We supply small unmanned ground vehicles to field units, who today carry water, food and stores by hand over the last few kilometres.
We want a four-wheeled, radio-controlled cargo vehicle that crosses farmland and tracks.

1. Payload: 150 kg. A 600 x 400 mm crate must lie flat on the load floor. Loads piled above the sides must be tied down by hand.
2. Empty mass: at most 100 kg, so that four people can lift it.
3. Transport: it stands on one 1200 x 800 mm Euro pallet without overhang, and is at most 650 mm high.
4. Speed: at least 10 km/h on the level. Endurance: three hours at 5 km/h on level dirt, fully loaded.
5. Fully loaded, it climbs 15 degrees on soil and turns on the spot on grass.
6. It straddles a ridge 150 mm high and 250 mm wide. Nothing hangs lower than 90 mm.
7. It stops within 3 m from full speed when a bystander stops it or the power fails, and then holds on 20 degrees, loaded. If the radio link drops, it starts braking within one second.
8. It works in rain and mud and is hosed down. Electrics stay dry.
9. One person in gloves changes the battery without tools in five minutes. A damaged tyre is replaced in the field with hand tools.
10. It works with our 868 MHz handsets. Their receiver needs 5 V and an aerial in the open.
11. Volume: 200 a year. Aim: EUR 4,000 each for parts and labour, and at most EUR 10,000 of tooling in all.
12. We are a general fabricator with machining, sheet and tube work, welding, painting and assembly. Foundries, forges, extruders, plastics moulders and printers, rubber converters, electronics assemblers and drive and battery dealers are within reach.

The designer's answer:

**What the ground asks of each wheel**

1. **Loads.** I allow 90 kg empty, so 240 kg gross: 2,354 N, or 589 N a wheel.
   - Climbing 15 degrees on soil, with rolling drag of 0.1: 2,354 x (0.259 + 0.097) x 0.168 m / 4 = 35 N m a wheel.
   - Turning on the spot at a grip of 0.7: 0.7 x 589 x 303/449 x 0.168 = 47 N m. At a grip of 1.0 it is 67 N m.
   - Bump: two diagonal wheels carry everything, times 2.5, which is 2.9 kN on one wheel.

2. **Skid steering, four driven wheels, no suspension.** Steered wheels at 30 degrees of lock on a 606 mm wheelbase still turn about a point a metre away, so they can't turn on the spot. Tracks on two drives would need 70 N m from each on the climb, at the same radius, and add rollers and belts. A wheelbase of 606 on a track of 664 mm keeps the scrub low. Going without springs suits this speed and the price, but the load feels every bump.

3. **Geared hub motors.** A gearless motor inside a 6 inch rim has an air gap of about 55 mm radius and 60 mm length. At 10 kPa of shear it gives some 11 N m, a third of the climb. I buy 48 V, 800 W hubs with 8:1 planetary gears: 40 N m lasting, 100 N m peak. At 190 rpm on 336 mm tyres they run 12 km/h. Turns on the spot exceed the lasting torque, so thermistors limit long ones.

4. **Brakes that close without power.** An 8 N m spring brake on each rotor gives 64 N m at the wheel, or 381 N at the ground.
   - Holding 240 kg on 20 degrees takes 805 N. With an upper wheel in the air, 5 N m brakes would give only 3 x 40 / 0.168 = 714 N; these give 3 x 381 = 1,143 N. With the centre of mass 300 mm up, the lightest of the three wheels carries 2,212 x 109 / 606 = 398 N. At a grip of 0.7 it holds 279 N, which still leaves 2 x 381 + 279 = 1,041 N.
   - From 12 km/h the energy is 1,330 J. Braking lightens the rear wheels, but the front two alone give 762 N and stop it within 1.8 m once they have closed.
   - Once the rear wheels lift, only those 762 N are left to tip it. That takes a centre of mass 2,354 x 303 / 762 = 936 mm up, and the straps reach over loads no higher than 717 mm.

**A hull shaped to stay dry and clear the ridge**

5. **Folded box with two keels.** A flat belly at 110 mm fails the ridge. A flat belly at 168 mm leaves no side wall behind the lower axle bolts, which sit at 138 mm. So the middle 294 mm of the belly is raised and a keel runs down each side. A tube frame would still need a separate dry box. The hull is 2 mm S355, laser-cut, folded and welded. Aluminium would save perhaps 20 kg, but the mass aim is met without its price.

6. **One bore for each axle.** Two bearing points in welded sheet would have to be lined up. Instead a cast A356 mount guides the 30 mm axle in one H7 bore about 69 mm long. The bump acts 68 mm from the bore's mouth: 2,943 x 68 / 2,485 mm³ = 81 MPa in the hollow axle. Four M8 bolts go into an 8 mm doubler, which reaches from the keel almost to the deck ledge. At 800 mounts a year a die-casting tool would use up the tooling budget, so they are sand cast and then machined.

7. **Holding the motor's reaction.** Four M6 screws press a plate on the axle's flat with about 24 kN. Half the flat's width is 8.3 mm, so it holds 200 N m, twice the peak. The motor leads, 8.5 and 5 mm, run side by side through the axle's 15 mm bore. They never twist, since the axle stands still.

**Carrying and tying the load**

8. **Deck on three crossmembers.** Each is 25 x 25 x 1.5 tube over 502 mm. A spread payload puts 500 N on each: 500 x 502 / 8 / 970 mm³ = 32 MPa. Rubber pads 4 mm thick carry the deck on them.

9. **Flared tray.** The sides lean out by 30 degrees above the tyres and end in flanges that cover all but their outer 5 mm. The crate needs 400 mm; there are 456 mm between the sides' feet. End boards come off by four wing nuts each. Four cross straps and three long ones, all 25 mm webbing with cam buckles, pass through slots in flanges and boards. A hand-tight strap pulls about 400 N on a flange. In 2 mm sheet that is an estimated 295 MPa against a yield of 355, and a margin of 1.2 is too thin for a jolting load. So the tray sides are 3 mm thick: 295 x (2/3)² = 131 MPa, for about 3 kg more. Ratchet straps can pull several times as hard, and are ruled out.

**Power, control and quick changes**

10. **Battery through the nose.** At 5 km/h on level dirt, 198 N of drag (2,354 x 0.084) takes 275 W at the wheels, 366 W at 75% efficiency, and 390 W with brake coils, contactor and control board. I allow each coil 16 W to open its brake. Held at that, the four would bring the total to 438 W, too much for three hours, so the controllers halve their voltage once the brakes are open, which leaves 4 W each. A 48 V, 30 Ah pack holds 1,440 Wh. Charging to 4.10 V a cell gives up 140 Wh to leave room for regenerative braking; the other 1,300 Wh last 3.3 hours. The pack slides in behind a hatch with four wing nuts, and a stirrup in the hatch clamps it.

11. **Wiring.** The supply runs through an 80 A fuse, isolator and contactor to two dual controllers. Each sits on a side wall, which cools it, and feeds the two wheels of its side. From battery to controllers, the supply is 10 mm² cable. The stop button on the tail cuts the contactor's coil and the brakes' supply together. A control board in a nylon box, printed because 200 boxes don't pay for a mould, supplies the receiver with 5 V. The aerial stands above the steel in an arched PVC hose.

12. **Sealing.** Deck and hatch sit on 3 mm sponge, squeezed to 2 mm by steel spacers. An O-ring seals each axle, and a membrane vent lets the hull breathe.

**Making**

- Hull, deck, tray, hatch and stand: laser-cut S355, most of it folded, with no dedicated press tools. Edges that a hand or strap meets are broken, and the steel is painted after welding.
- Crossmembers and bearers: sawn tube. Loops and handle: bent rod.
- Mounts: sand cast, turned, bored and tapped. Torque plates: sawn C45 bar, drilled and zinc plated.
- Gaskets: cut from sheet. Pads and bumpers: die-cut.
- Bought: motors with split rims, tyres, battery, controllers, switches, straps, hose and fasteners.

**Assembly and service**

1. Press nuts and studs into the plates, weld the hull, tap the doublers, and paint.
2. Bolt on the mounts. Fit tyres on the motors, push the axles home, and screw down the torque plates from above.
3. Fit controllers, panel, switches and cables.
4. Lay the pads and gasket. Screw down deck and tray sides with 18 M6 screws, then hang the end boards.
5. Fit the hose, slide in and plug the battery, close the hatch, lay the stand in the tray, and thread the straps. Test stop button, brakes and loss of radio.

For a tyre change, the vehicle stands unloaded on level ground with its isolator open, so that the brakes hold. Two people lift one side by the tray's flange, 416 N between them, and a third pushes the stand under the middle of the keel. The stand is a folded U of 3 mm steel. Its two notches take the keel 150 mm up, which lifts both tyres of that side more than 40 mm off the ground. Then eight M5 screws free the outer rim flange on the vehicle. The valve core must come out first, or the tyre's pressure can throw the flange off. For the same reason the new tyre is pumped up only once all eight screws are tight again. Then two people lift that side, and the third draws the stand out. Each vehicle comes with these steps on a card. The stand rides in the tray, tied down with the load; a 600 mm crate leaves it 252 mm of the floor's length. A motor change needs the deck off, and is workshop work.

**Check against the brief**

1. Payload: met by calculation when spread, with 32 MPa in the crossmembers, or 81 MPa at 2.5 times the load, against a yield of 355. The full 150 kg on one small foot may dent the deck, so a sample is to be load-tested. Crate: met, with 430 mm free beside the hose. Tie-down: straps and slots provided, hand-tight only; the flanges' strength is to be tested.
2. Mass: about 90 kg estimated, with the stand; to be weighed.
3. Pallet: met, 942 x 773 mm over the tyres' moulding whiskers. Height: met, about 560 mm over the hose.
4. Speed: 12 km/h by rating. Endurance: 3.3 hours calculated, a thin margin. Three hours allow 1,300 / 3 = 433 W, 43 W more than the 390. Both to be tested.
5. Climb: 35 of the rated 40 N m if the wheels share it evenly; to be tested, since the lower wheels carry more of the weight. Turning: within peak torque, for limited spells. The motor's ratings are to be confirmed on a sample.
6. Clearance: 166 mm over the middle 294 mm and 108 mm at the lowest, before the tyres sag. It is met only if they sag less than 16 mm at 589 N a wheel, which is to be measured; otherwise the belly must be raised.
7. Stopping: within 1.8 m by calculation, plus the brakes' delay, for which the 3 m leave 0.36 s. Holding: 1,041 N calculated with one wheel in the air and a grip of 0.7, against the 805 N needed on 20 degrees. Both to be tested, the stop with a high load too. Loss of radio: to be tested.
8. Water: to be tested.
9. Battery change: no tools, but each of the four locking nuts takes more than 12 turns. Off and on, that is 100 turns, or under 3 s for each; to be timed in gloves. If five minutes aren't enough, toggle latches must replace the nuts. Tyre: hand tools suffice, namely a 4 mm key, a valve key, thread lock, a pump and the stand, but the change isn't yet shown in the field. A makeshift prop can slip and crush a hand, so each vehicle comes with a steel stand, which is to be tried on soft ground.
10. Radio: supply and aerial provided; range to be tested.
11. Cost: not costed, and neither is the tooling, which is mainly the mounts' casting pattern and the cutting dies. Quotes must show whether EUR 4,000 and EUR 10,000 are kept. Folded sheet, sand casting, printing and bought drives serve it.

One more point is open: a fuse cap lies about 10 mm under one rear towing loop, where a hook can strike it. The charge fuse must move out from under the loop; until then that loop takes a strap or cord, not a hook.

The steps below hold up the release.

1. Find a maker who fits the hubs with 8 N m brakes, and confirm their torque and their coils' draw on a sample.
2. Test the tray sides' flanges, and try a tyre change with the stand on soft ground.
3. Measure the tyres' sag under load, and time the battery change.
4. Move the charge fuse, and get quotes for parts, labour and tooling.

design.py (build123d, millimetres) builds the pieces and their assembly, and ends with product, the parts list, where each made piece names the folder of its shop programs. Its other words: bodies: what moves as one, the first standing still; joins: how the copies of a body hold; joints: a tree, each at 0 in the pose drawn; after: joints that move first; holds_by: the pair that keeps a setting, or hand, or load; rolls: how it runs on the floor; cables: drawn only; order: each copy with the way it comes from, and how far; show: about six seconds of the product at work; comes_out: pulls right out; along: threaded on before the wire is fixed; in_place: wound, tied or threaded where it sits; carries: the load of its use; yearly: how many are made in a year; spec: the ratings, loads, sizes and flows of such a product; drives: what moves each axis; tools: tool points with their payload; tolerances: datums, sizes and fits that matter, by piece. Part 1 of 3:

FILE: design.py
"""Four-wheeled cargo UGV: a welded steel hull, a strapped tray and four geared hub motors with spring brakes. x across, y along (the hatch at -y), z up."""
from copy import deepcopy
from math import atan2, cos, degrees, radians, sin, tan

from build123d import *


SIDES = (-1, 1)
BASE = (Align.CENTER, Align.CENTER, Align.MIN)
TOP = (Align.CENTER, Align.CENTER, Align.MAX)
CLEAR = {3: 3.4, 4: 4.5, 5: 5.5, 6: 6.6, 8: 9}  # clearance holes, ISO 273
CLINCH = {5: (6.4, 8.7, 2), 6: (8.7, 11, 4)}  # clinch nuts: hole, body, height
DECK_SCREW_L, BOLT_L, WING_NUT_H = 16, 25, 8
STUD_D = 5  # self-clinching studs, drawn without their flush heads
EDGE_BREAK = 0.3  # on the cut edges that a hand or strap meets, before painting; it is not drawn

# Running gear
TRACK, WHEELBASE = 664, 606
TYRE_R, TYRE_W, CROWN_R = 168, 90, 158  # 3.50-6 tractor tyre
RIM_R, RIM_W, FLANGE_R = 76, 64, 87  # rim 2.50-6
BEAD_R, BEAD_W, TUBE_WALL = 75.7, 10, 1.5  # the beads, before they are pushed onto the rim, and the inner tube
LUGS, WHISKER_D, WHISKER_L = 12, 1.6, 11
LUG_PHASES = (21, 25, 12, 12)

# Hull
SHEET, BEND_R = 2, 2
HULL_X, HULL_Y, HULL_TOP, LEDGE = 255, 428, 291, 27
KNUCKLE_Z, NOSE_ANGLE = 240, 35
KEEL_X, KEEL_Z, BELLY_Z = 205, 110, 168
BELLY_X = KEEL_X - (BELLY_Z - KEEL_Z)
INNER_X, INNER_Y, FLOOR_Z = HULL_X - SHEET, HULL_Y - SHEET, BELLY_Z + SHEET
CROSS_W, CROSS_WALL, CROSS_L, CROSS_VENT, CROSS_YS = 25, 1.5, 2 * (INNER_X - BEND_R), 4, (-240, 0, 240)
CROSS_TOP = HULL_TOP - SHEET
LOOP_X, LOOP_Z, LOOP_L, LOOP_W, LOOP_D = 161, 283, 48, 21, 5
LINK_GAP, WELD_L, WELD_LEG = 0.5, 20, 4

# Axle mounts; heights are from the axle
MOUNT_W, MOUNT_T, MOUNT_UP, MOUNT_DOWN, MOUNT_CORNER, MOUNT_DRAFT = 90, 12, 82, 48, 16, 2
MOUNT_BOLTS = [(s * 30, v) for v in (57, -30) for s in SIDES]
BOSS_D, BOSS_L, BOSS_HOLE, LEAD_IN = 60, 60, 62, 0.8  # the boss that reaches into the hull
ORING, ORING_GAP, ORING_W = (30, 2), 1.6, 2.7  # round the axle, squeezed by a fifth
DOUBLER_T, DOUBLER_W = 8, 82
TORQUE_W, TORQUE_T, TORQUE_AT, TORQUE_GAP = 30, 12, 43, 0.5  # the torque plate, its middle along the boss, and its air over the boss's step
TORQUE_HOLES = [(u * 21.5, v * 7) for u in SIDES for v in SIDES]
TORQUE_SCREW_L, TORQUE_TAP, TORQUE_DRILL = 25, 15, 19

# Hatch; "up" is from the knuckle up the nose, "down" from the knuckle down the slope
HATCH_X, HATCH_WAIST, HATCH_UP, HATCH_DOWN, HATCH_R = 122, 101, 40, 84, 10
WAIST_UP, WAIST_DOWN, EAR_UP, EAR_DOWN = 4, 42, 17, 54
STUD_X, STUD_UP, STUD_DOWN, STUD_SLOT, HATCH_HOLE = 111, 28, 66, 9, 6
SLIT, SLIT_UP = (20, 2), 35
MOUTH_X, MOUTH_UP, MOUTH_DOWN, MOUTH_R = 88, 28, 74, 6
HANDLE_L, HANDLE_W, HANDLE_D, HANDLE_DOWN, HANDLE_DROOP = 66, 32, 6, 21, 15
GASKET_FREE, GASKET, STOP_D, STOP_HOLE = 3, 2, 12, 11.5  # sponge as cut, and as squeezed down to the steel spacers that it grips

# Deck and tray
DECK_Z, DECK_LIP = HULL_TOP + GASKET, 3
DECK_TOP = DECK_Z + SHEET
SCREW_X, SCREW_YS, DECK_HOLE = 239, range(-350, 351, 140), 8
END_SCREW_Y, END_SCREW_XS = 413, (-180, 0, 180)
SIDE_SCREWS = [(s * SCREW_X, y) for s in SIDES for y in SCREW_YS]
END_SCREWS = [(x, s * END_SCREW_Y) for s in SIDES for x in END_SCREW_XS]
WALL, TRAY_X, TRAY_TOP, KNEE_Z, LEAN = 3, 372, 417, 325, 30
WINDOW_W, WINDOW_L, WINDOW_UP = 36, 80, 51
CORNER_T, CORNER_W = 3, 14  # the plates that close the tray sides' ends, and how far they stand in from the wall
BOARD_STUDS = [(243, 310), (319, 403)]  # x and z of the end boards' wing nuts
BOARD_T, BOARD_TOP, EAR_Z, EAR = 3, 418, 411, 9
BOARD_Y = INNER_Y + BOARD_T
SLOT_XS, SLOT_Z, SLOT_L, SLOT_W, SLOT_LEAN = (51, 136, 221), 360, 63, 20.4, 28
RIB_W, RIB_TAPER, RIB_TAB, TAB_PLAY = 18, 40, 20, 0.4
UPPER_RIB_Z, UPPER_RIB_X, UPPER_TABS = 404, 295, (88, 264)
LOWER_RIB_Z, LOWER_RIB_X, LOWER_TABS = 315, 228, (66, 198)
STUB_D, STUB_WALL, STUB_L, STUB_OUT = 20, 1.5, 30, 8
PLATE_AT, PLATE_L, PLATE_W, PLATE_RIVETS, RIVET_HOLE = (338, -260), 112, 38, 90, 4.2
NAME_RIVETS = [(PLATE_AT[0], PLATE_AT[1] + s * PLATE_RIVETS / 2) for s in SIDES]
STAND_L, STAND_W, STAND_H, STAND_T = 150, 100, 150, 3  # for a change of tyre; its height is that of the keel on it
SADDLE_W, SADDLE_DEEP = 54, 12  # the notches for the keel

# Straps and hose
WEB_W, WEB_T, WEB_SLOT = 25, 1.2, (28, 4)
CROSS_STRAP_YS, LONG_STRAP_XS = (-397, -132, 132, 397), (-167, 0, 167)
STRAP_BAR, BOARD_BAR = 16, 6  # the metal between a strap's slot and the edge; the flanges' slots lie under the straps
SAG_X, SAG_Z, BROW_X, LAYERS = 190, 404, 300, 5
CROSS_BUCKLE_X, LONG_BUCKLE_Y = -254, -215
HOSE_D, HOSE_BORE, HOSE_X, HOSE_YS = 16, 12, 214, (-376, -80)
HOSE_ARCH = [(229, -376, 370), (250, -373, 420), (258, -349, 474), (260, -282, 538), (260, -220, 554), (258, -163, 545), (254, -113, 516), (246, -84, 468), (228, -80, 390)]
SPIGOT_L, SPIGOT_BORE, COLLAR_D, COLLAR_H = 22, 8, 18, 3

# Hub motor, bought with its split rim; z runs outward from the tyre's middle
SHELL_R, SHELL_IN, SHELL_OUT, SHELL_WALL, NOSE_R, NOSE_H = 64, -47, 41, 5, 28, 6
COVER_SCREWS, COVER_PCR, CAP_D = 6, 55, 20
RIM_SCREWS, RIM_PCR, RIM_TAP, RIM_SCREW_L, FLANGE_T = 8, 70, 12, 16, 6
VALVE_ANGLE, VALVE_D, VALVE_SLOT, VALVE_END = 22.5, 7, 9, 50
AXLE_D, AXLE_PLAY, AXLE_BORE, AXLE_COLLAR_D, AXLE_L, FLAT_Y, FLAT_L = 30, 0.04, 15, 40, 76, 12.5, TORQUE_W + 0.6
PHASE_D, SIGNAL_D = 8.5, 5  # its two leads
MOUNT_Z, SIDE_Z = HULL_X + MOUNT_T - TRACK / 2, HULL_X - TRACK / 2
AXLE_END = MOUNT_Z - AXLE_L
STEP_Y, STEP_Z = FLAT_Y - TORQUE_GAP, TORQUE_AT - TORQUE_W / 2 - 1

# Battery bay
BATTERY, BATTERY_Y = (160, 360, 78), -335  # its size, and its near face
BEARER, BEARER_WALL, BEARER_L, BEARER_YS = (20, 10), 1.5, 200, (-300, -20)
SLIDE_Z, SLIDE_Y, SLIDE_H, SLIDE_PLAY = FLOOR_Z + BEARER[1], -372, 26, 0.5
BATTERY_Z = SLIDE_Z + SHEET
FLARE, FLARE_ANGLE, STOP_W, STOP_H = 8, 25, 150, 65
CLAMP_T, CLAMP_H, PAD_X, PAD_Z = 3, 34, 52, 207
PAD_SIZE, PAD, PAD_FREE, PAD_R = (40, 30), 3.5, 5, 2  # sponge at the battery's ends, as squeezed and as cut
STRIP_W, DECK_PAD, BUMPER = 19, (440, 4), (120, 3)  # rubber strips: length and thickness
BATTERY_SOCKET = (44, 56)  # across and up on the near face

# Electrics
CONTROLLER, CONTROLLER_Z, CONTROLLER_FOOT = (130, 80, 36), 218, 4
CONTROLLER_STUDS = [(u * 73, v * 30) for u in SIDES for v in SIDES]
PHASE_SOCKET, SIGNAL_SOCKET = (9, 20), (-11, 20)  # in each end of the controller: up, and off the wall
SUPPLY_SOCKET, CAN_SOCKET, SOCKET_DEEP, PLUG_L = (0, 13), (0, -13), 8, 22  # in its face: along and up
XT90, XT90_LEAD = (21, 10), 5  # the section of an XT90 plug and its socket, and how far each lead lies off the middle
SUPPLY_PLUG, CAN_PLUG, BATTERY_PLUG = XT90[::-1], (8, 13), XT90
PHASE_PLUG, SIGNAL_PLUG = (15,), (10,)  # round, so that they pass through the mount's bore
PANEL, PANEL_Y, BOBBIN_D, BOBBIN_H, BOBBIN_TAP = (280, 170), 135, 20, 20, 7
BOBBINS = [(u * 124, v * 72) for u in SIDES for v in SIDES]
PANEL_Z = FLOOR_Z + BOBBIN_H
PANEL_TOP = PANEL_Z + SHEET
FUSE_AT, FUSE_FEET, FUSE_STUDS, FUSE_LUG = (122, -300), 42, 24, 26  # on the floor, beside the battery's plug
BUS_AT, BUS_FEET, BUS_STUDS, BUS_LUG = (74, -30), 40, (-22, 0, 22), 34
CONTACTOR_AT, CONTACTOR_FEET, CONTACTOR_D, CONTACTOR_H, CONTACTOR_STUDS = (74, 54), 30, 46, 48, 11
WALL_CLIP_Y, FLOOR_CLIP_X, FLOOR_CLIP_YS, PANEL_CLIP_X, CLIP_UP = 165, 106, (-200, -70), 118, 15
FOOT_T = 4
BOX, BOX_AT, BOX_WALL, BOX_EAR, LID_T = (134, 94, 38), (-40, -22), 3, 8, 2
BOX_FEET = [(u * (BOX[0] / 2 + BOX_EAR), v * 25) for u in SIDES for v in SIDES]
LID_SCREWS = [(u * (BOX[0] / 2 - 5), v * (BOX[1] / 2 - 5)) for u in SIDES for v in SIDES]
GLAND_XS, GLAND_Z, GLAND_HOLE, SMA_X, SMA_D = range(-50, 31, 20), 26, 12.4, 50, 6.35
PCB, PCB_T, PCB_AT, PCB_Z, PCB_PLUG_Y = (94, 66), 1.6, (-10, -2), 11, 16
PCB_HOLES = [(u * 43, v * 29) for u in SIDES for v in SIDES]
RECEIVER, RECEIVER_AT, RADIO_HEADER = (13, 26, 5), (50, -6), (36, -14)  # the header: on the board
SWITCH_Z, SWITCH_HOLE, STOP_X, ISOLATOR_X, CHARGE_X, VENT_X, M12_HOLE = 263, 22.3, 0, 100, 210, -205, 12.3
FUSE_XS = {"Precharge": -50, "Control": 50, "Charge": 150}  # their holders open from outside the tail

NOSE_SIN, NOSE_COS = sin(radians(NOSE_ANGLE)), cos(radians(NOSE_ANGLE))
SLOPE = Plane(origin=(0, 0, 0), x_dir=(1, 0, 0), z_dir=(0, -NOSE_COS, -NOSE_SIN))  # the nose's outer face under the knuckle


def down_slope(z):
    """How far down the slope the nose's inner face comes to the height z."""
    return (KNUCKLE_Z + SHEET * NOSE_SIN - z) / NOSE_COS


def reach(z):
    """Half the length of the hull's inside at a height under the knuckle."""
    return HULL_Y - down_slope(z) * NOSE_SIN - SHEET * NOSE_COS


def polar(r, angle):
    return r * cos(radians(angle)), r * sin(radians(angle))


def mirrored(half):
    """A whole outline from the points of its right half."""
    return [*half, *[(-x, y) for x, y in reversed(half) if x]]


def outline(points, radius=0, plane=Plane.XY):
    """A polygon whose corners have one radius, or each its own as a third number."""
    area = sum(a[0] * b[1] - a[1] * b[0] for a, b in zip(points, [*points[1:], points[0]]))
    with BuildSketch(plane) as sketch:
        Polygon(*[p[:2] for p in (points if area > 0 else points[::-1])], align=None)
        for point in points:
            if r := point[2] if len(point) > 2 else radius:
                fillet(sketch.vertices().sort_by_distance(point[:2])[0], r)
    return sketch.sketch


def bent(path, thick, plane, radius=BEND_R, offset=0):
    """The section of sheet that lies to the left of a path, with an inner radius at each corner."""
    path, faces = [Vector(p) for p in path], ([], [])
    ways = [(b - a).normalized() for a, b in zip(path, path[1:])]
    for point, a, b in zip(path, [ways[0], *ways], [*ways, ways[-1]]):
        mitre, turn = Vector(-a.Y - b.Y, a.X + b.X) / (1 + a.dot(b)), a.cross(b).Z
        for far, face in enumerate(faces):
            corner = point + mitre * (offset + far * thick)
            face.append((corner.X, corner.Y, 0 if abs(turn) < 1e-6 else radius + thick * ((turn > 0) != far)))
    return outline(faces[0] + faces[1][::-1], plane=plane)


def half_section(points):
    """The half section (r, z) of a round piece."""
    return outline(points, plane=Plane.XZ)


def circles(spots, d, plane=Plane.XY):
    with BuildSketch(plane) as sketch:
        with Locations(*spots):
            Circle(d / 2)
    return sketch.sketch


def shifted(at, spots):
    return [(at[0] + u, at[1] + v) for u, v in spots]


def oblongs(spots, size, radius, plane=Plane.XY):
    with BuildSketch(plane) as sketch:
        with Locations(*spots):
            RectangleRounded(*size, radius) if radius else Rectangle(*size)
    return sketch.sketch


# ---- Hull ----

def make_belly_pan():
    """Belly and both keels; its ends follow the sloping nose and tail."""
    half = [(BELLY_X, BELLY_Z), (KEEL_X, KEEL_Z), (INNER_X, KEEL_Z)]
    flank = Plane(origin=(KEEL_X, 0, KEEL_Z), x_dir=(-1, 0, 1), z_dir=(-1, 0, -1))
    flank_l = Vector(KEEL_X - BELLY_X, BELLY_Z - KEEL_Z).length
    short, long = reach(KEEL_Z), reach(BELLY_Z) - 0.4
    with BuildPart() as pan:
        extrude(bent([*[(-x, z) for x, z in reversed(half)], *half], SHEET, Plane.XZ), long, both=True)
        for end in SIDES:
            corner = [(-60, short), (2, short), (flank_l - 1, long), (flank_l - 1, long + 5), (-60, long + 5)]
            cut = extrude(outline([(u, end * v) for u, v in corner], plane=flank), 50, both=True, mode=Mode.PRIVATE)
            add([cut, cut.mirror(Plane.YZ)], mode=Mode.SUBTRACT)
        extrude(circles([*shifted((0, PANEL_Y), BOBBINS), *shifted(FUSE_AT, FUSE_HOLES), *[(FLOOR_CLIP_X, y) for y in FLOOR_CLIP_YS]], STUD_D, Plane.XY.offset(BELLY_Z)), SHEET, mode=Mode.SUBTRACT)
    return pan.part


def make_side_plate():
    """Its outer face is x = 0; the ledge carries the deck, and the corners close up under the end plates' ledges."""
    shoulder, relief = HULL_TOP - SHEET - BEND_R, HULL_Y - LEDGE + 1
    knuckle = KNUCKLE_Z + SHEET * tan(radians(NOSE_ANGLE / 2))
    half = [(reach(KEEL_Z), KEEL_Z, 0), (INNER_Y, knuckle, BEND_R), (INNER_Y, CROSS_TOP, BEND_R), (relief, CROSS_TOP, 0), (relief, shoulder, 0)]
    axles = [s * WHEELBASE / 2 for s in SIDES]
    with BuildPart() as plate:
        extrude(outline([*half, *[(-y, z, r) for y, z, r in reversed(half)]], plane=Plane.YZ), -SHEET)
        extrude(bent([(0, shoulder - 10), (0, HULL_TOP), (-LEDGE, HULL_TOP)], SHEET, Plane.XZ), HULL_Y - LEDGE - 0.3, both=True)
        extrude(circles([(SCREW_X - HULL_X, y) for y in SCREW_YS], CLINCH[6][0], Plane.XY.offset(HULL_TOP)), -SHEET, mode=Mode.SUBTRACT)
        extrude(circles([(y, TYRE_R) for y in axles], BOSS_HOLE, Plane.YZ), -SHEET, mode=Mode.SUBTRACT)
        extrude(circles([(y + u, TYRE_R + v) for y in axles for u, v in MOUNT_BOLTS], CLEAR[8], Plane.YZ), -SHEET, mode=Mode.SUBTRACT)
        extrude(circles([(u, CONTROLLER_Z + v) for u, v in [*CONTROLLER_STUDS, (-WALL_CLIP_Y, 0), (WALL_CLIP_Y, 0)]], STUD_D, Plane.YZ), -SHEET, mode=Mode.SUBTRACT)
    return plate.part


def end_plate():
    """What nose and tail share; the origin is the middle of the knuckle."""
    keel, belly, top = down_slope(KEEL_Z) + 1, down_slope(BELLY_Z) + 1, HULL_TOP - KNUCKLE_Z
    with BuildPart() as plate:
        extrude(bent([(LEDGE, top), (0, top), (0, 0), (keel * NOSE_SIN, -keel * NOSE_COS)], SHEET, Plane.YZ), HULL_X, both=True)
        extrude(outline(mirrored([(KEEL_X + 4, -keel - 5), (BELLY_X, -belly)]), plane=SLOPE), -SHEET, mode=Mode.SUBTRACT)
        extrude(circles([(x, HULL_Y - END_SCREW_Y) for x in END_SCREW_XS], CLINCH[6][0], Plane.XY.offset(top)), -SHEET, mode=Mode.SUBTRACT)
    return plate.part


def mouth():
    """The opening behind the hatch, across the knuckle."""
    with BuildPart() as room:
        for plane, edge in ((Plane.XZ, MOUTH_UP), (SLOPE, -MOUTH_DOWN)):
            back = -3 if edge > 0 else 3
            extrude(outline([(MOUTH_X, back, 0), (MOUTH_X, edge), (-MOUTH_X, edge), (-MOUTH_X, back, 0)], MOUTH_R, plane), 8, both=True)
    return room.part


def make_nose_plate():
    with BuildPart() as plate:
        add(end_plate())
        add(mouth(), mode=Mode.SUBTRACT)
        for plane, along in ((Plane.XZ, STUD_UP), (SLOPE, -STUD_DOWN)):
            extrude(circles([(s * STUD_X, along) for s in SIDES], STUD_D, plane), -SHEET, mode=Mode.SUBTRACT)
    return plate.part


def make_tail_plate():
    """With the holes for stop button, isolator, charge socket, fuses and vent"""
    up = SWITCH_Z - KNUCKLE_Z
    with BuildPart() as plate:
        add(end_plate())
        extrude(circles([(-x, up) for x in (STOP_X, ISOLATOR_X, CHARGE_X)], SWITCH_HOLE, Plane.XZ), -SHEET, mode=Mode.SUBTRACT)
        extrude(circles([(-x, up) for x in (VENT_X, *FUSE_XS.values())], M12_HOLE, Plane.XZ), -SHEET, mode=Mode.SUBTRACT)
    return plate.part


def mount_outline(width=MOUNT_W, up=MOUNT_UP, down=MOUNT_DOWN):
    x, c = width / 2, MOUNT_CORNER
    return outline(mirrored([(x - c, -down), (x, c - down), (x, up - c / 2), (x - c / 2, up)]), 3)


def doubler_blank():
    return mount_outline(DOUBLER_W, CROSS_TOP - BEND_R - TYRE_R, TYRE_R - KEEL_Z - SHEET) - circles([(0, 0)], BOSS_HOLE)


def make_doubler():
    """Takes the mount's four M8 bolts, and leads the axle's moment into keel and ledge"""
    with BuildPart() as plate:
        extrude(doubler_blank(), DOUBLER_T)
        extrude(circles(MOUNT_BOLTS, 8), DOUBLER_T, mode=Mode.SUBTRACT)
    return plate.part


def box_tube(width, height, wall, length):
    with BuildPart() as tube:
        with BuildSketch(Plane.YZ):
            RectangleRounded(width, height, 2 * wall)
            RectangleRounded(width - 2 * wall, height - 2 * wall, wall, mode=Mode.SUBTRACT)
        extrude(amount=length / 2, both=True)
    return tube.part


def make_crossmember():
    """Ties the sides together and bears the deck; one hole vents it for welding"""
    with BuildPart() as tube:
        add(box_tube(CROSS_W, CROSS_W, CROSS_WALL, CROSS_L))
        extrude(circles([(BELLY_X, 0)], CROSS_VENT), -CROSS_W, mode=Mode.SUBTRACT)
    return tube.part


def make_slide_bearer():
    return box_tube(*BEARER, BEARER_WALL, BEARER_L)


def make_battery_slide():
    """A channel whose walls flare to the width of the mouth; its stop is high enough to meet the grip of a reversed battery"""
    x, stop = BATTERY[0] / 2 + SLIDE_PLAY + SHEET, BATTERY_Y + BATTERY[1] + PAD + SHEET
    start, bend = stop - SHEET - BEND_R, SLIDE_Y + FLARE / tan(radians(FLARE_ANGLE))
    foot, relief = SHEET + BEND_R, bend + SHEET + BEND_R
    with BuildPart() as slide:
        extrude(bent([(-x, SLIDE_H), (-x, 0), (x, 0), (x, SLIDE_H)], SHEET, Plane.XZ.offset(-start)), start - relief)
        extrude(oblongs([(0, (SLIDE_Y + relief) / 2)], (2 * (x - foot), relief - SLIDE_Y), 0), SHEET)
        flare = extrude(bent([(x + FLARE, SLIDE_Y), (x, bend), (x, relief + 5)], SHEET, Plane.XY.offset(SLIDE_H)), foot + 1 - SLIDE_H, mode=Mode.PRIVATE)
        add([flare, flare.mirror(Plane.YZ)])
        extrude(bent([(start - 10, 0), (stop, 0), (stop, STOP_H)], SHEET, Plane.YZ), STOP_W / 2, both=True)
    return slide.part


def make_battery_clamp():
    """A stirrup inside the hatch; the hatch's wing nuts draw its pads against the battery"""
    x, face = STOP_W / 2, BATTERY_Y - PAD
    hatch = Plane(Pos(0, -HULL_Y, KNUCKLE_Z) * SLOPE.location).offset(GASKET)
    with BuildPart() as clamp:
        extrude(bent([(x, -HULL_Y), (x, face), (-x, face), (-x, -HULL_Y)], CLAMP_T, Plane.XY.offset(PAD_Z), CLAMP_T), CLAMP_H / 2, both=True)
        split(bisect_by=hatch, keep=Keep.BOTTOM)
    return clamp.part


def oval_link(length, width, d):
    """Rod bent to an oval that stands out toward -y; the origin is the gap in the bar that is welded on."""
    r, x = (width - d) / 2, (length - width) / 2
    with BuildPart() as link:
        with BuildLine() as path:
            Line((LINK_GAP / 2, 0), (x, 0))
            ThreePointArc((x, 0), (x + r, -r), (x, -2 * r))
            Line((x, -2 * r), (-x, -2 * r))
            ThreePointArc((-x, -2 * r), (-x - r, -r), (-x, 0))
            Line((-x, 0), (-LINK_GAP / 2, 0))
        sweep(circles([(0, 0)], d, Plane.YZ.offset(LINK_GAP / 2)), path.wire())
    return link.part


def make_towing_loop():
    return oval_link(LOOP_L, LOOP_W, LOOP_D)


def make_handle():
    return oval_link(HANDLE_L, HANDLE_W, HANDLE_D)


def make_stitch_weld():
    with BuildPart() as bead:
        with BuildSketch():
            SlotOverall(WELD_L, 2 * WELD_LEG)
            split(bisect_by=Plane.XZ)
        revolve(axis=Axis.X, revolution_arc=-90)
    return bead.part


def hatch_sheet(thick, offset, radius):
    """A waisted sheet with four ears that lies across the knuckle, so far off the nose."""
    path = [(HATCH_DOWN * NOSE_SIN, -HATCH_DOWN * NOSE_COS), (0, 0), (0, HATCH_UP)]
    with BuildPart() as sheet:
        extrude(bent(path, thick, Plane.YZ, radius, offset), HATCH_X, both=True)
        for plane, way, waist, ear, edge in ((Plane.XZ, 1, WAIST_UP, EAR_UP, HATCH_UP), (SLOPE, -1, WAIST_DOWN, EAR_DOWN, HATCH_DOWN)):
            half = [(HATCH_WAIST, -8, 0), (HATCH_WAIST, waist, 6), (HATCH_X, ear, HATCH_R), (HATCH_X, edge, HATCH_R)]
            keep = outline([*[(x, way * v, r) for x, v, r in half], *[(-x, way * v, r) for x, v, r in reversed(half)]], plane=plane)
            extrude(outline(mirrored([(HATCH_X + 5, min(0, -4 * way)), (HATCH_X + 5, way * (edge + 5))]), plane=plane) - keep, 9, both=True, mode=Mode.SUBTRACT)
    return sheet.part


def make_hatch():
    """The lower holes are slots, so that it pulls straight off all four studs; the slit in its top edge lies on the gasket."""
    with BuildPart() as hatch:
        add(hatch_sheet(SHEET, GASKET, SHEET + BEND_R + GASKET))
        extrude(circles([(s * STUD_X, STUD_UP) for s in SIDES], HATCH_HOLE, Plane.XZ), 9, mode=Mode.SUBTRACT)
        extrude(oblongs([(0, SLIT_UP)], SLIT, 0.5, Plane.XZ), 9, mode=Mode.SUBTRACT)
        with BuildSketch(SLOPE):
            with Locations(*[(s * STUD_X, -STUD_DOWN - STUD_SLOT / 2) for s in SIDES]):
                SlotCenterToCenter(STUD_SLOT, HATCH_HOLE, rotation=90)
        extrude(amount=9, mode=Mode.SUBTRACT)
    return hatch.part


def make_hatch_gasket():
    with BuildPart() as gasket:
        add(hatch_sheet(GASKET_FREE, 0, SHEET + BEND_R))
        add(mouth(), mode=Mode.SUBTRACT)
        for plane, along in ((Plane.XZ, STUD_UP), (SLOPE, -STUD_DOWN)):
            extrude(circles([(s * STUD_X, along) for s in SIDES], STOP_HOLE, plane), GASKET_FREE, mode=Mode.SUBTRACT)
    return gasket.part


def make_deck_gasket():
    """Sponge on the hull's ledges"""
    with BuildPart() as gasket:
        with BuildSketch():
            Rectangle(2 * HULL_X, 2 * HULL_Y)
            RectangleRounded(2 * (HULL_X - LEDGE), 2 * (HULL_Y - LEDGE), 3, mode=Mode.SUBTRACT)
            with Locations(*SIDE_SCREWS, *END_SCREWS):
                Circle(STOP_HOLE / 2, mode=Mode.SUBTRACT)
        extrude(amount=GASKET_FREE)
    return gasket.part


def pad(size, thick):
    with BuildPart() as strip:
        extrude(oblongs([(0, 0)], size, PAD_R), thick)
    return strip.part


def make_deck_pad():
    """Solid rubber, on which the deck bears on a crossmember"""
    return pad((DECK_PAD[0], STRIP_W), DECK_PAD[1])


def make_battery_pad():
    """Two at each end of the battery"""
    return pad(PAD_SIZE, PAD_FREE)


def make_battery_bumper():
    """Solid rubber under a crossmember; the battery slides 1 mm clear of it"""
    return pad((BUMPER[0], STRIP_W), BUMPER[1])


# ---- Deck and tray ----

def make_deck():
    with BuildPart() as deck:
        with BuildSketch():
            RectangleRounded(2 * HULL_X, 2 * (HULL_Y + DECK_LIP), 2)
            with Locations(*SIDE_SCREWS, *END_SCREWS):
                Circle(DECK_HOLE / 2, mode=Mode.SUBTRACT)
            with Locations(*[(HOSE_X, y) for y in HOSE_YS]):
                Circle(HOSE_BORE / 2 + 0.2, mode=Mode.SUBTRACT)
        extrude(amount=SHEET)
    return deck.part


def lean_x(z):
    """The tray side's outer face at a height over its knee."""
    return HULL_X + (z - KNEE_Z) * tan(radians(LEAN))


def make_left_tray_side():
    """Foot, leaning wall and flange over the tyres."""
    under, length = TRAY_TOP - WALL, INNER_Y - CORNER_T
    wall = Plane(origin=(HULL_X, 0, KNEE_Z), x_dir=(0, 1, 0), z_dir=(cos(radians(LEAN)), 0, -sin(radians(LEAN))))
    flange, foot = Plane.XY.offset(TRAY_TOP), Plane.XY.offset(DECK_TOP)
    with BuildPart() as side:
        path = [(HULL_X - LEDGE, DECK_TOP), (HULL_X, DECK_TOP), (HULL_X, KNEE_Z), (lean_x(under), under), (TRAY_X, under)]
        extrude(bent(path, WALL, Plane.XZ, WALL), length, both=True)
        extrude(oblongs([(0, WINDOW_UP)], (WINDOW_W, WINDOW_L), 6, wall), -WALL, mode=Mode.SUBTRACT)
        extrude(circles([(SCREW_X, y) for y in SCREW_YS], DECK_HOLE, foot), WALL, mode=Mode.SUBTRACT)
        extrude(oblongs([(TRAY_X - STRAP_BAR - WEB_SLOT[1] / 2, y) for y in CROSS_STRAP_YS], WEB_SLOT[::-1], 1, flange), -WALL, mode=Mode.SUBTRACT)
    return side.part


def make_right_tray_side():
    """The same, with the name plate's holes."""
    with BuildPart() as side:
        add(make_left_tray_side())
        extrude(circles(NAME_RIVETS, RIVET_HOLE, Plane.XY.offset(TRAY_TOP)), -WALL, mode=Mode.SUBTRACT)
    return side.part


def board_edge():
    """The end board's edge, from the deck round the ear of its upper stud and out to the flange's edge."""
    x, z = BOARD_STUDS[1]
    return [(HULL_X, DECK_TOP, 0), (HULL_X, KNEE_Z, 0), (lean_x(z - EAR), z - EAR, 3), (x + EAR - 2, z - EAR, 6), (x + 2 * EAR, EAR_Z - 1, 6), (TRAY_X, EAR_Z + 1, 1)]


def make_corner_plate():
    """Welded across a tray side's end, behind the end board; it leads the pull of both studs into foot, wall and flange, and holds the flange against the outer strap"""
    with BuildPart() as plate:
        with BuildSketch():
            add(outline([*board_edge(), (TRAY_X, TRAY_TOP, 1), (lean_x(TRAY_TOP) - CORNER_W, TRAY_TOP, 3), (HULL_X - LEDGE, KNEE_Z - 8, 6), (HULL_X - LEDGE, DECK_TOP, 0)]))
            with Locations(*BOARD_STUDS):
                Circle(STUD_D / 2, mode=Mode.SUBTRACT)
        extrude(amount=CORNER_T / 2, both=True)
    return plate.part


def make_end_board():
    """Flared like the tray, with six slanted slots, three strap slots and the ribs' mortises."""
    half = [*board_edge(), (TRAY_X, BOARD_TOP, 1)]
    with BuildPart() as board:
        with BuildSketch():
            add(outline([*half, *[(-x, z, r) for x, z, r in reversed(half)]]))
            for s in SIDES:
                with Locations(*[(s * x, SLOT_Z) for x in SLOT_XS]):
                    SlotOverall(SLOT_L, SLOT_W, rotation=90 - s * SLOT_LEAN, mode=Mode.SUBTRACT)
                with Locations(*[(s * x, z) for x, z in BOARD_STUDS]):
                    Circle(CLEAR[6] / 2, mode=Mode.SUBTRACT)
                with Locations(*[(s * x, z + BOARD_T / 2) for xs, z in ((UPPER_TABS, UPPER_RIB_Z), (LOWER_TABS, LOWER_RIB_Z)) for x in xs]):
                    Rectangle(RIB_TAB + TAB_PLAY, BOARD_T + TAB_PLAY, mode=Mode.SUBTRACT)
            with Locations((0, (UPPER_RIB_Z + LOWER_RIB_Z + BOARD_T) / 2)):
                Rectangle(BOARD_T + TAB_PLAY, RIB_TAB + TAB_PLAY, mode=Mode.SUBTRACT)
            with Locations(*[(x, BOARD_TOP - BOARD_BAR - WEB_SLOT[1] / 2) for x in LONG_STRAP_XS]):
                RectangleRounded(*WEB_SLOT, 1, mode=Mode.SUBTRACT)
        extrude(amount=BOARD_T)
    return board.part


def rib(half_length, taper, tabs):
    """A strip that stands on an end board, with tabs that go through it."""
    with BuildPart() as strip:
        with BuildSketch():
            add(outline(mirrored([(half_length - taper, -RIB_W), (half_length, -2), (half_length, 0)]) if taper else mirrored([(half_length, -RIB_W), (half_length, 0)])))
            with Locations(*[(x, 0) for x in tabs]):
                Rectangle(RIB_TAB, 2 * BOARD_T)
        extrude(amount=BOARD_T)
    return strip.part


def make_upper_rib():
    return rib(UPPER_RIB_X, RIB_TAPER, [s * x for s in SIDES for x in UPPER_TABS])


def make_lower_rib():
    return rib(LOWER_RIB_X, RIB_TAPER, [s * x for s in SIDES for x in LOWER_TABS])


def make_middle_rib():
    return rib((UPPER_RIB_Z - LOWER_RIB_Z - BOARD_T) / 2 - TAB_PLAY, 0, [0])


def ring(bore, outside, height):
    with BuildPart() as part:
        with BuildSketch():
            Circle(outside / 2)
            Circle(bore / 2, mode=Mode.SUBTRACT)
        extrude(amount=height)
    return part.part


def make_gasket_stop():
    return ring(6.4, STOP_D, GASKET)


def make_tube_stub():
    return ring(STUB_D - 2 * STUB_WALL, STUB_D, STUB_L)


def make_name_plate():
    with BuildPart() as plate:
        with BuildSketch() as sketch:
            Rectangle(PLATE_W, PLATE_L)
            chamfer(sketch.vertices(), 8)
            with Locations(*[(0, s * PLATE_RIVETS / 2) for s in SIDES]):
                Circle(RIVET_HOLE / 2, mode=Mode.SUBTRACT)
        extrude(amount=SHEET)
    return plate.part


def make_stand():
    """A folded U that carries the keel in the notches of both walls; it is drawn on its side, as it rides in the tray"""
    top, middle, half = STAND_H + SADDLE_DEEP, STAND_W / 2, SADDLE_W / 2
    with BuildPart() as stand:
        extrude(bent([(-STAND_L / 2, top), (-STAND_L / 2, 0), (STAND_L / 2, 0), (STAND_L / 2, top)], STAND_T, Plane.XY, STAND_T), STAND_W)
        notch = [(STAND_H, middle - half), (top + 1, middle - half - SADDLE_DEEP - 1), (top + 1, middle + half + SADDLE_DEEP + 1), (STAND_H, middle + half)]
        extrude(outline(notch, plane=Plane.YZ), STAND_L, both=True, mode=Mode.SUBTRACT)
    return stand.part


def spigot_profile():
    """From its tip over the bead to the collar."""
    r, top = HOSE_BORE / 2, COLLAR_H + SPIGOT_L
    return [(r - 0.7, top), (r + 0.3, top - 4), (r + 0.3, top - 5), (r, top - 6), (r, COLLAR_H), (COLLAR_D / 2, COLLAR_H), (COLLAR_D / 2, 0)]


def make_hose_spigot():
    """Welded in the deck; a bead keeps the hose on"""
    r, bore = HOSE_BORE / 2, SPIGOT_BORE / 2
    with BuildPart() as spigot:
        revolve(half_section([*spigot_profile(), (r, 0), (r, -SHEET), (bore, -SHEET), (bore, COLLAR_H + SPIGOT_L)]))
    return spigot.part


def hose_line():
    """The hose's middle, from the far spigot over to the near one."""
    (near, far), foot = HOSE_YS, DECK_TOP + COLLAR_H
    with BuildLine() as path:
        legs = [[(HOSE_X, y, foot + k * SPIGOT_L / 2) for k in range(3)] for y in (far, near)]
        Spline(*legs[0], *HOSE_ARCH[::-1], *legs[1][::-1], tangents=[(0, 0, 1), (0, 0, -1)])
    return path.edge()


def make_hose():
    """Clear soft PVC."""
    path = hose_line()
    start = Plane(origin=path @ 0, z_dir=path % 0)
    with BuildPart() as hose:
        sweep(circles([(0, 0)], HOSE_D, start) - circles([(0, 0)], HOSE_BORE, start), path)
    return hose.part


def make_hose_clip():
    """Ear clip"""
    with BuildPart() as clip:
        with BuildSketch():
            Circle(HOSE_D / 2 + 0.6)
            with Locations((-HOSE_D / 2 - 1, 0)):
                RectangleRounded(5, 5, 1)
            Circle(HOSE_D / 2 - 0.2, mode=Mode.SUBTRACT)
        extrude(amount=7)
    return clip.part


def make_aerial():
    """A flexible dipole on a rubber plug, which shuts the spigot"""
    path = hose_line().trim(0, 0.4)
    with BuildPart() as aerial:
        sweep(circles([(0, 0)], 3, Plane(origin=path @ 0, z_dir=path % 0)), path)
        with Locations((HOSE_X, HOSE_YS[1], DECK_Z)):
            Cylinder(SPIGOT_BORE / 2 + 0.15, 14, align=BASE)
            Cylinder(SPIGOT_BORE / 2 + 1.5, 3, align=TOP)
    return aerial.part


STRAP_OFF = WEB_T / 2 + 0.1  # from the metal to the webbing's middle
STRAP_LOW = TRAY_TOP + STRAP_OFF
STRAP_SLOPE = (STRAP_LOW - SAG_Z) / (BROW_X - SAG_X)
LONG_STRAP_Z = BOARD_TOP - BOARD_BAR - STRAP_OFF


def upper_layer(x):
    """The height of a cross strap's upper run where it sags into the tray."""
    return SAG_Z + LAYERS + (abs(x) - SAG_X) * STRAP_SLOPE


def make_cross_strap():
    """A loop through the slots of both flanges; its ends meet in the buckle."""
    edge, slot, under = TRAY_X + STRAP_OFF, TRAY_X - STRAP_BAR - STRAP_OFF, TRAY_TOP - WALL - STRAP_OFF
    lower = [(SAG_X, SAG_Z), (BROW_X, STRAP_LOW), (slot, STRAP_LOW), (slot, under), (edge, under), (edge, STRAP_LOW + 3), (edge - 8, STRAP_LOW + LAYERS + 1), (BROW_X, upper_layer(BROW_X))]
    ends = [(x, upper_layer(x)) for x in (CROSS_BUCKLE_X - 1, CROSS_BUCKLE_X + 1)]
    path = [ends[0], *[(-x, z) for x, z in reversed(lower)], *lower, *[(s * SAG_X, upper_layer(SAG_X)) for s in (1, -1)], ends[1]]
    with BuildPart() as strap:
        extrude(bent(path, WEB_T, Plane.XZ, 0.2, -WEB_T / 2), WEB_W / 2, both=True)
    return strap.part


def make_long_strap():
    """A loop round the top bars of both end boards."""
    edge, top, upper = BOARD_Y + STRAP_OFF, BOARD_TOP + STRAP_OFF, LONG_STRAP_Z + LAYERS
    half = [(edge, LONG_STRAP_Z), (edge, top), (edge - 25, top), (edge - 110, upper)]
    path = [(LONG_BUCKLE_Y - 1, upper), *[(-y, z) for y, z in reversed(half)], *half, (LONG_BUCKLE_Y + 1, upper)]
    with BuildPart() as strap:
        extrude(bent(path, WEB_T, Plane.YZ, 0.2, -WEB_T / 2), WEB_W / 2, both=True)
    return strap.part


def make_buckle():
    """A cam buckle along x: two cheeks, two bars under the webbing, and the sprung lever on it."""
    inside, web = WEB_W / 2 + 0.5, WEB_T / 2
    with BuildPart() as buckle:
        extrude(outline([(-18, -3), (24, -3), (24, 1.5), (4, 5), (-8, 7), (-18, 4)], 1.5, Plane.XZ), inside + 2, both=True)
        extrude(oblongs([(3, 0)], (50, 20), 0, Plane.XZ), inside, both=True, mode=Mode.SUBTRACT)
        extrude(oblongs([(-7, -(3 + web) / 2), (19, -(3 + web) / 2)], (7, 3 - web), 0, Plane.XZ), inside, both=True)
        extrude(outline([(-12, web, 0), (-3, web, 0), (0, 6), (13, 11), (12, 13), (-5, 8), (-15, 5)], 0.6, Plane.XZ), inside, both=True)
    return buckle.part


# ---- What lies in the tray ----

def make_bag():
    with BuildPart() as bag:
        extrude(oblongs([(0, 0)], (216, 204), 55), 98)
        fillet(bag.edges().group_by(Axis.Z)[-1], 26)
    return bag.part


def make_carton():
    with BuildPart() as carton:
        Box(80, 230, 84, align=BASE)
    return carton.part


def make_papers():
    with BuildPart() as papers:
        Box(210, 297, 1, align=BASE)
    return papers.part


# ---- Wheel and hub motor; z is the axle, outward ----

def turned(feature, angle):
    """A copy of a feature for a round pattern."""
    return deepcopy(feature).rotate(Axis.Z, angle)


def flip(points):
    """The same points on the other side of the wheel's middle."""
    return [(r, -z, *rest) for r, z, *rest in reversed(points)]


def tyre_lining():
    """Half of the carcass's inside, from the crown to the bead."""
    half_w, bead = TYRE_W / 2, RIM_W / 2 - BEAD_W
    return [(CROWN_R - 5, 14, 0), (CROWN_R - 14, half_w - 11, 0), (122, half_w - 4, 0), (FLANGE_R + 12, half_w - 8, 0), (RIM_R + 6, bead, 0), (BEAD_R, bead, 0)]


def make_tyre():
    """Carcass, twelve lugs a side in chevrons, and the whiskers that the mould's vents leave."""
    half_w, bead = TYRE_W / 2, RIM_W / 2
    outer = [(BEAD_R, bead, 0), (FLANGE_R - 3, bead, 0), (FLANGE_R + 12, half_w - 3, 22), (122, half_w, 40), (CROWN_R - 9, half_w - 6, 12), (CROWN_R - 1, 16, 50), (CROWN_R, 4, 0), (CROWN_R + 2, 3, 0)]
    tread = [(CROWN_R - 4, 14), (CROWN_R - 12, half_w - 9), (132, half_w - 5), (136, half_w), (TYRE_R - 12, half_w - 1), (TYRE_R - 7, half_w - 5), (TYRE_R - 2.5, 26), (TYRE_R, 13)]
    lug_plan = [(-9, -9), (-3, -11), (8, -11), (13, -6), (12, 6), (3, 22), (-8, 30), (-11, 50), (-36, 50), (-33, 28), (-29, 22), (-18, 12), (-12, -2)]
    with BuildPart() as lug:
        revolve(half_section([*tread, *flip(tread)]))
        extrude(outline([(-v, z) for v, z in lug_plan], plane=Plane.YZ), TYRE_R + 1, mode=Mode.INTERSECT)
        for r, angle, lean, z in ((150, 6, 35, half_w - 3), (150, 11, 35, half_w - 3), (135, 19, 5, half_w - 4.5), (135, 28, 5, half_w - 4.5)):
            with Locations(Rot(0, 0, angle) * Pos(r, 0, z) * Rot(0, lean, 0)):
                Cylinder(WHISKER_D / 2, WHISKER_L + 3, align=BASE)
    with BuildPart() as tyre:
        revolve(half_section([*outer, *flip(outer), *flip(tyre_lining()), *tyre_lining()]))
        other = lug.part.mirror(Plane.XY)
        add([turned(side, (k + turn) * 360 / LUGS) for k in range(LUGS) for turn, side in ((0, lug.part), (0.5, other))])
    return tyre.part


def make_inner_tube():
    """Blown up against carcass and rim; its bent Schrader valve lies in the rim's slot"""
    *lining, (_, bead, _) = tyre_lining()
    half = [*lining, (RIM_R, bead, 0)]
    with BuildPart() as tube:
        with BuildSketch(Plane.XZ) as section:
            add(outline([*flip(half), *half]))
            offset(section.sketch, -TUBE_WALL, kind=Kind.INTERSECTION, mode=Mode.SUBTRACT)
        revolve()
        extrude(circles([(0, 0)], VALVE_D, Plane.YZ.offset(RIM_R + 1)), RIM_PCR - RIM_R - 3)
        extrude(circles([(RIM_PCR, 0)], VALVE_D - 1), VALVE_END)
        extrude(circles([(RIM_PCR, 0)], VALVE_D + 1, Plane.XY.offset(VALVE_END)), -10)
    return tube.part


RIM_HOLES = [polar(RIM_PCR, k * 360 / RIM_SCREWS) for k in range(RIM_SCREWS)]
CORE_R, CORE_IN, CORE_OUT = SHELL_R - SHELL_WALL, SHELL_IN + SHELL_WALL, SHELL_OUT - SHELL_WALL


def make_hub_motor_shell():
    """The rim's barrel between two screwed covers. The inner one holds the shaft seal, the outer one a cap over the brake's release screw."""
    z, r, play = RIM_W / 2, SHELL_R - 0.1, 0.05
    barrel = [(RIM_R, z - 4), (RIM_R - 1, z), (r, z)]
    outer = [(r, SHELL_OUT, 3), (NOSE_R + 2, SHELL_OUT, 2), (NOSE_R, SHELL_OUT + NOSE_H - 2, 2), (CAP_D / 2, SHELL_OUT + NOSE_H - 2), (CAP_D / 2, SHELL_OUT + NOSE_H, 1), (0, SHELL_OUT + NOSE_H)]
    room = [(0, CORE_OUT + play), (CORE_R + play, CORE_OUT + play), (CORE_R + play, CORE_IN - play), (AXLE_COLLAR_D / 2 + play, CORE_IN - play)]
    seal = [(AXLE_COLLAR_D / 2 + play, SHELL_IN - NOSE_H + 1), (NOSE_R - 3, SHELL_IN - NOSE_H + 1), (NOSE_R - 3, SHELL_IN - NOSE_H)]
    inner = [(NOSE_R, SHELL_IN - NOSE_H, 1), (NOSE_R + 2, SHELL_IN, 2), (r, SHELL_IN, 3)]
    heads = [polar(COVER_PCR, k * 360 / COVER_SCREWS) for k in range(COVER_SCREWS)]
    with BuildPart() as shell:
        revolve(half_section([*flip(barrel), *barrel, *outer, *room, *seal, *inner]))
        for way, face in zip(SIDES, (SHELL_IN, SHELL_OUT)):
            extrude(circles(RIM_HOLES, 5, Plane.XY.offset(way * z)), -way * RIM_TAP, mode=Mode.SUBTRACT)
            extrude(circles(heads, 7, Plane.XY.offset(face)), way * 2.5)
            with BuildSketch(Plane.XY.offset(face)):
                with Locations(*heads):
                    RegularPolygon(1.5, 6, major_radius=False)
            extrude(amount=way * 2.5, mode=Mode.SUBTRACT)
        with BuildSketch(Plane.XY.offset(z)):
            with Locations(polar(RIM_PCR + VALVE_SLOT / 2, VALVE_ANGLE)):
                SlotCenterToCenter(VALVE_SLOT, VALVE_SLOT, rotation=VALVE_ANGLE)
        extrude(amount=-z - VALVE_SLOT / 2, mode=Mode.SUBTRACT)
    return shell.part


def make_hub_motor_axle():
    """The hollow axle, 30 h7 with one flat."""
    r, collar, bore = (AXLE_D - AXLE_PLAY) / 2, AXLE_COLLAR_D / 2, AXLE_BORE / 2
    with BuildPart() as axle:
        revolve(half_section([(bore, AXLE_END, 1), (r - 1, AXLE_END), (r, AXLE_END + 2), (r, MOUNT_Z), (collar, MOUNT_Z), (collar, CORE_IN), (CORE_R, CORE_IN, 2), (CORE_R, CORE_OUT, 2),
                              (0, CORE_OUT), (0, CORE_IN), (bore, CORE_IN)]))
        extrude(oblongs([(0, TORQUE_AT - SIDE_Z)], (AXLE_D, FLAT_L), 0, Plane((0, FLAT_Y, 0), (1, 0, 0), (0, 1, 0))), AXLE_D, mode=Mode.SUBTRACT)
    return axle.part


def make_rim_flange():
    """It comes off for a change of tyre, and the motor stays shut; z = 0 lies on the barrel."""
    lip = FLANGE_T + 1
    with BuildPart() as flange:
        revolve(half_section([(SHELL_R + 0.5, 0), (FLANGE_R - 3, 0), (FLANGE_R, 2), (FLANGE_R, lip, 1), (FLANGE_R - 6, lip), (FLANGE_R - 9, FLANGE_T), (SHELL_R, FLANGE_T), (SHELL_R, 0.5)]))
        extrude(circles(RIM_HOLES, CLEAR[5]), lip, mode=Mode.SUBTRACT)
        extrude(circles([polar(RIM_PCR, VALVE_ANGLE)], VALVE_SLOT), lip, mode=Mode.SUBTRACT)
    return flange.part


def tapped_hole(d, core, thread, deep):
    """Its mouth is z = 0; it ends in the drill's point."""
    with BuildPart() as hole:
        revolve(half_section([(0, 0), (d / 2, 0), (d / 2, -thread), (core / 2, -thread), (core / 2, -deep), (0, -deep - 0.18 * core)]))
    return hole.part


def mount_bore():
    """From the outer face in: the O-ring's recess, and the axle's seat."""
    r, recess, floor = AXLE_D / 2, AXLE_D / 2 + ORING_GAP, ORING_W - MOUNT_T
    return [(recess + 0.4, -MOUNT_T), (recess, 0.7 - MOUNT_T), (recess, floor), (r + 0.3, floor), (r, floor + 0.5), (r, BOSS_L)]


def boss_end():
    return [(BOSS_D / 2 - LEAD_IN, BOSS_L), (BOSS_D / 2, BOSS_L - LEAD_IN)]


STEP = Plane((0, STEP_Y, TORQUE_AT), (1, 0, 0), (0, 1, 0))


def make_axle_mount():
    """The bright plate between tyre and hull; z = 0 lies on the hull, and z runs inward. One bore guides the whole axle, and a step in the boss bares its flat.
    It and its bolts are bedded in sealant, which is not drawn"""
    hole = tapped_hole(6, 5, TORQUE_TAP, TORQUE_DRILL)
    with BuildPart() as mount:
        extrude(Plane.XY.offset(-MOUNT_T) * mount_outline(), MOUNT_T, taper=MOUNT_DRAFT)
        revolve(half_section([(0, 0), (0, BOSS_L), *boss_end(), (BOSS_D / 2, 0)]))
        revolve(half_section([(0, BOSS_L), (0, -MOUNT_T), *mount_bore()]), mode=Mode.SUBTRACT)
        extrude(circles(MOUNT_BOLTS, CLEAR[8]), -MOUNT_T, mode=Mode.SUBTRACT)
        extrude(oblongs([(0, STEP_Y + BOSS_D / 2)], (BOSS_D, BOSS_D), 0, Plane.XY.offset(STEP_Z)), BOSS_L, mode=Mode.SUBTRACT)
        with Locations(*[STEP.location * Pos(*at) for at in TORQUE_HOLES]):
            add(hole, mode=Mode.SUBTRACT)
    return mount.part


def make_torque_plate():
    """Four screws press it on the axle's flat, between whose shoulders it lies: 24 kN on a flat 16.6 wide hold 200 N m"""
    with BuildPart() as plate:
        Box(BOSS_D, TORQUE_W, TORQUE_T, align=BASE)
        extrude(circles(TORQUE_HOLES, CLEAR[6]), TORQUE_T, mode=Mode.SUBTRACT)
    return plate.part


def make_axle_oring():
    with BuildPart() as oring:
        Torus(sum(ORING) / 2, ORING[1] / 2)
    return oring.part

# ---- Electrics ----

def make_battery():
    """A cased pack with a grip and a socket on its near face, which is y = 0."""
    width, length, height = BATTERY
    with BuildPart() as pack:
        extrude(oblongs([(0, height / 2)], (width, height), 5, Plane.XZ), -length)
        fillet(pack.edges().group_by(Axis.Y)[-1], 4)
        extrude(oblongs([(-30, 0)], (70, 44), 8, Plane.XY.offset(50)) - oblongs([(-30, 0)], (56, 32), 4, Plane.XY.offset(50)), 10)
        extrude(oblongs([BATTERY_SOCKET], (BATTERY_PLUG[0] + 5, BATTERY_PLUG[1] + 5), 3, Plane.XZ), 2)
        extrude(plug_section(BATTERY_PLUG, Plane.XZ.shift_origin((BATTERY_SOCKET[0], 0, BATTERY_SOCKET[1]))), SOCKET_DEEP, both=True, mode=Mode.SUBTRACT)
    return pack.part


def plug_section(size, plane=Plane.XY):
    """A flat keys a round plug, and a cut corner a square one."""
    if len(size) == 1:
        return circles([(0, 0)], size[0], plane) - oblongs([(size[0] / 2, 0)], (2, size[0]), 0, plane)
    x, y = size[0] / 2, size[1] / 2
    return outline([(-x, -y), (x, -y), (x, y - 2.5), (x - 2.5, y), (-x, y)], 0.6, plane)


def plug(size):
    """z = 0 is the socket's mouth, in which it sits tight."""
    with BuildPart() as body:
        extrude(plug_section([s + 0.06 for s in size], Plane.XY.offset(3)), -SOCKET_DEEP - 3)
        extrude(plug_section([s + 2 for s in size], Plane.XY.offset(3)), PLUG_L - SOCKET_DEEP - 3)
    return body.part


def make_battery_plug():
    return plug(BATTERY_PLUG)


def make_phase_plug():
    return plug(PHASE_PLUG)


def make_signal_plug():
    return plug(SIGNAL_PLUG)


def make_supply_plug():
    return plug(SUPPLY_PLUG)


def make_can_plug():
    return plug(CAN_PLUG)


def end_socket(spot, end):
    return Plane(origin=(end * CONTROLLER[0] / 2, *spot), x_dir=(0, 1, 0), z_dir=(end, 0, 0))


def face_socket(spot):
    return Plane(origin=(*spot, CONTROLLER[2]))


def make_motor_controller():
    """A finned aluminium case on a foot; each end has the sockets of one motor."""
    length, width, height = CONTROLLER
    with BuildPart() as case:
        extrude(oblongs([(0, 0)], (2 * CONTROLLER_STUDS[-1][0] + 14, width), 4), CONTROLLER_FOOT)
        extrude(oblongs([(0, 0)], (length, width), 3), height)
        extrude(oblongs([(s * x, 0) for s in SIDES for x in range(20, 60, 8)], (4, width), 0, Plane.XY.offset(height)), -3, mode=Mode.SUBTRACT)
        extrude(circles(CONTROLLER_STUDS, CLEAR[5]), CONTROLLER_FOOT, mode=Mode.SUBTRACT)
        for end in SIDES:
            for spot, size in ((PHASE_SOCKET, PHASE_PLUG), (SIGNAL_SOCKET, SIGNAL_PLUG)):
                extrude(plug_section(size, end_socket(spot, end)), -SOCKET_DEEP, mode=Mode.SUBTRACT)
        for spot, size in ((SUPPLY_SOCKET, SUPPLY_PLUG), (CAN_SOCKET, CAN_PLUG)):
            extrude(plug_section(size, face_socket(spot)), -SOCKET_DEEP, mode=Mode.SUBTRACT)
    return case.part


FUSE_HOLES, BUS_HOLES, CONTACTOR_HOLES = [(0, s * FUSE_FEET) for s in SIDES], [(0, s * BUS_FEET) for s in SIDES], [(s * CONTACTOR_FEET, 0) for s in SIDES]
PANEL_NUTS = [*shifted(BUS_AT, BUS_HOLES), *shifted(CONTACTOR_AT, CONTACTOR_HOLES), *shifted(BOX_AT, BOX_FEET)]


def make_power_panel():
    with BuildPart() as panel:
        extrude(oblongs([(0, 0)], PANEL, 8), SHEET)
        extrude(circles(BOBBINS, CLEAR[6]), SHEET, mode=Mode.SUBTRACT)
        extrude(circles(PANEL_NUTS, CLINCH[5][0]), SHEET, mode=Mode.SUBTRACT)
        extrude(circles([(PANEL_CLIP_X, 0)], STUD_D), SHEET, mode=Mode.SUBTRACT)
    return panel.part


def make_rubber_mount():
    with BuildPart() as bobbin:
        Cylinder(BOBBIN_D / 2, BOBBIN_H, align=BASE)
        extrude(circles([(0, 0)], 5), BOBBIN_TAP, mode=Mode.SUBTRACT)
        extrude(circles([(0, 0)], 5, Plane.XY.offset(BOBBIN_H)), -BOBBIN_TAP, mode=Mode.SUBTRACT)
    return bobbin.part


def terminals(spots, foot):
    """Studs with their nuts, under which the cables' lugs lie."""
    with BuildPart() as studs:
        extrude(circles(spots, 6, Plane.XY.offset(foot)), 13)
        with BuildSketch(Plane.XY.offset(foot + 8)):
            with Locations(*spots):
                RegularPolygon(5, 6, major_radius=False)
        extrude(amount=4)
    return studs.part


def make_main_fuse():
    """A blade fuse in its holder; it is pulled by hand, through the hatch."""
    with BuildPart() as holder:
        extrude(oblongs([(0, 0)], (22, 2 * FUSE_FEET + 14), 5), FOOT_T)
        extrude(oblongs([(0, 0)], (22, 2 * FUSE_STUDS + 14), 3), FUSE_LUG - 4)
        extrude(oblongs([(0, 0)], (9, 29), 1.5), FUSE_LUG + 18)
        add(terminals([(0, s * FUSE_STUDS) for s in SIDES], FUSE_LUG - 4))
        extrude(circles(FUSE_HOLES, CLEAR[5]), FOOT_T, mode=Mode.SUBTRACT)
    return holder.part


def make_cable_clip():
    """A tie on a boss that screws onto a stud; the cables run along y."""
    with BuildPart() as clip:
        Cylinder(5, CLIP_UP - 5.3, align=BASE)
        extrude(oblongs([(0, CLIP_UP)], (17.6, 12.6), 6, Plane.XZ) - oblongs([(0, CLIP_UP)], (15, 10), 4.7, Plane.XZ), 2.4, both=True)
        extrude(circles([(0, 0)], STUD_D), 7, mode=Mode.SUBTRACT)
    return clip.part


def make_bus_bar():
    with BuildPart() as bar:
        extrude(oblongs([(0, 0)], (20, 2 * BUS_FEET + 14), 5), FOOT_T)
        extrude(oblongs([(0, 0)], (16, 2 * BUS_STUDS[-1] + 16), 3), BUS_LUG - 4)
        add(terminals([(0, y) for y in BUS_STUDS], BUS_LUG - 4))
        extrude(circles(BUS_HOLES, CLEAR[5] + 0.5), FOOT_T, mode=Mode.SUBTRACT)
    return bar.part


def make_contactor():
    with BuildPart() as relay:
        extrude(oblongs([(0, 0)], (2 * CONTACTOR_FEET + 14, 20), 5), FOOT_T)
        Cylinder(CONTACTOR_D / 2, CONTACTOR_H, align=BASE)
        extrude(oblongs([(0, CONTACTOR_D / 2)], (14, 6), 1, Plane.XY.offset(8)), 8)
        add(terminals([(s * CONTACTOR_STUDS, 0) for s in SIDES], CONTACTOR_H))
        extrude(circles(CONTACTOR_HOLES, CLEAR[5] + 0.5), FOOT_T, mode=Mode.SUBTRACT)
    return relay.part


def make_control_box():
    """Posts for the board, bosses for the lid, holes for the glands and the aerial's socket, and four ears."""
    length, width, height = BOX
    front = Plane.XZ.offset(-width / 2)
    with BuildPart() as box:
        extrude(oblongs([(0, 0)], (length, width), 5), height)
        extrude(oblongs(BOX_FEET, (2 * BOX_EAR + 2, 16), 4), FOOT_T)
        room = oblongs([(0, 0)], (length - 2 * BOX_WALL, width - 2 * BOX_WALL), 3, Plane.XY.offset(BOX_WALL))
        extrude(room - oblongs(LID_SCREWS, (8, 8), 3, Plane.XY.offset(BOX_WALL)), height, mode=Mode.SUBTRACT)
        extrude(circles(shifted(PCB_AT, PCB_HOLES), 7), PCB_Z)
        extrude(circles(shifted(PCB_AT, PCB_HOLES), 2.3, Plane.XY.offset(PCB_Z)), 1.5 - PCB_Z, mode=Mode.SUBTRACT)
        extrude(circles(LID_SCREWS, 2.3, Plane.XY.offset(height)), -9, mode=Mode.SUBTRACT)
        extrude(circles([(x, GLAND_Z) for x in GLAND_XS], GLAND_HOLE, front), BOX_WALL, mode=Mode.SUBTRACT)
        extrude(circles([(SMA_X, GLAND_Z)], CLEAR[6], front), BOX_WALL, mode=Mode.SUBTRACT)
        extrude(circles(BOX_FEET, CLEAR[5] + 0.5), FOOT_T, mode=Mode.SUBTRACT)
    return box.part


def make_box_lid():
    """It keeps out dust and fingers; the hull keeps out water."""
    with BuildPart() as lid:
        extrude(oblongs([(0, 0)], BOX[:2], 5), LID_T)
        extrude(circles(LID_SCREWS, CLEAR[3] + 0.2), LID_T, mode=Mode.SUBTRACT)
    return lid.part


def make_control_board():
    with BuildPart() as board:
        extrude(oblongs([(0, 0)], PCB, 2), PCB_T)
        extrude(circles(PCB_HOLES, 3.2), PCB_T, mode=Mode.SUBTRACT)
    return board.part
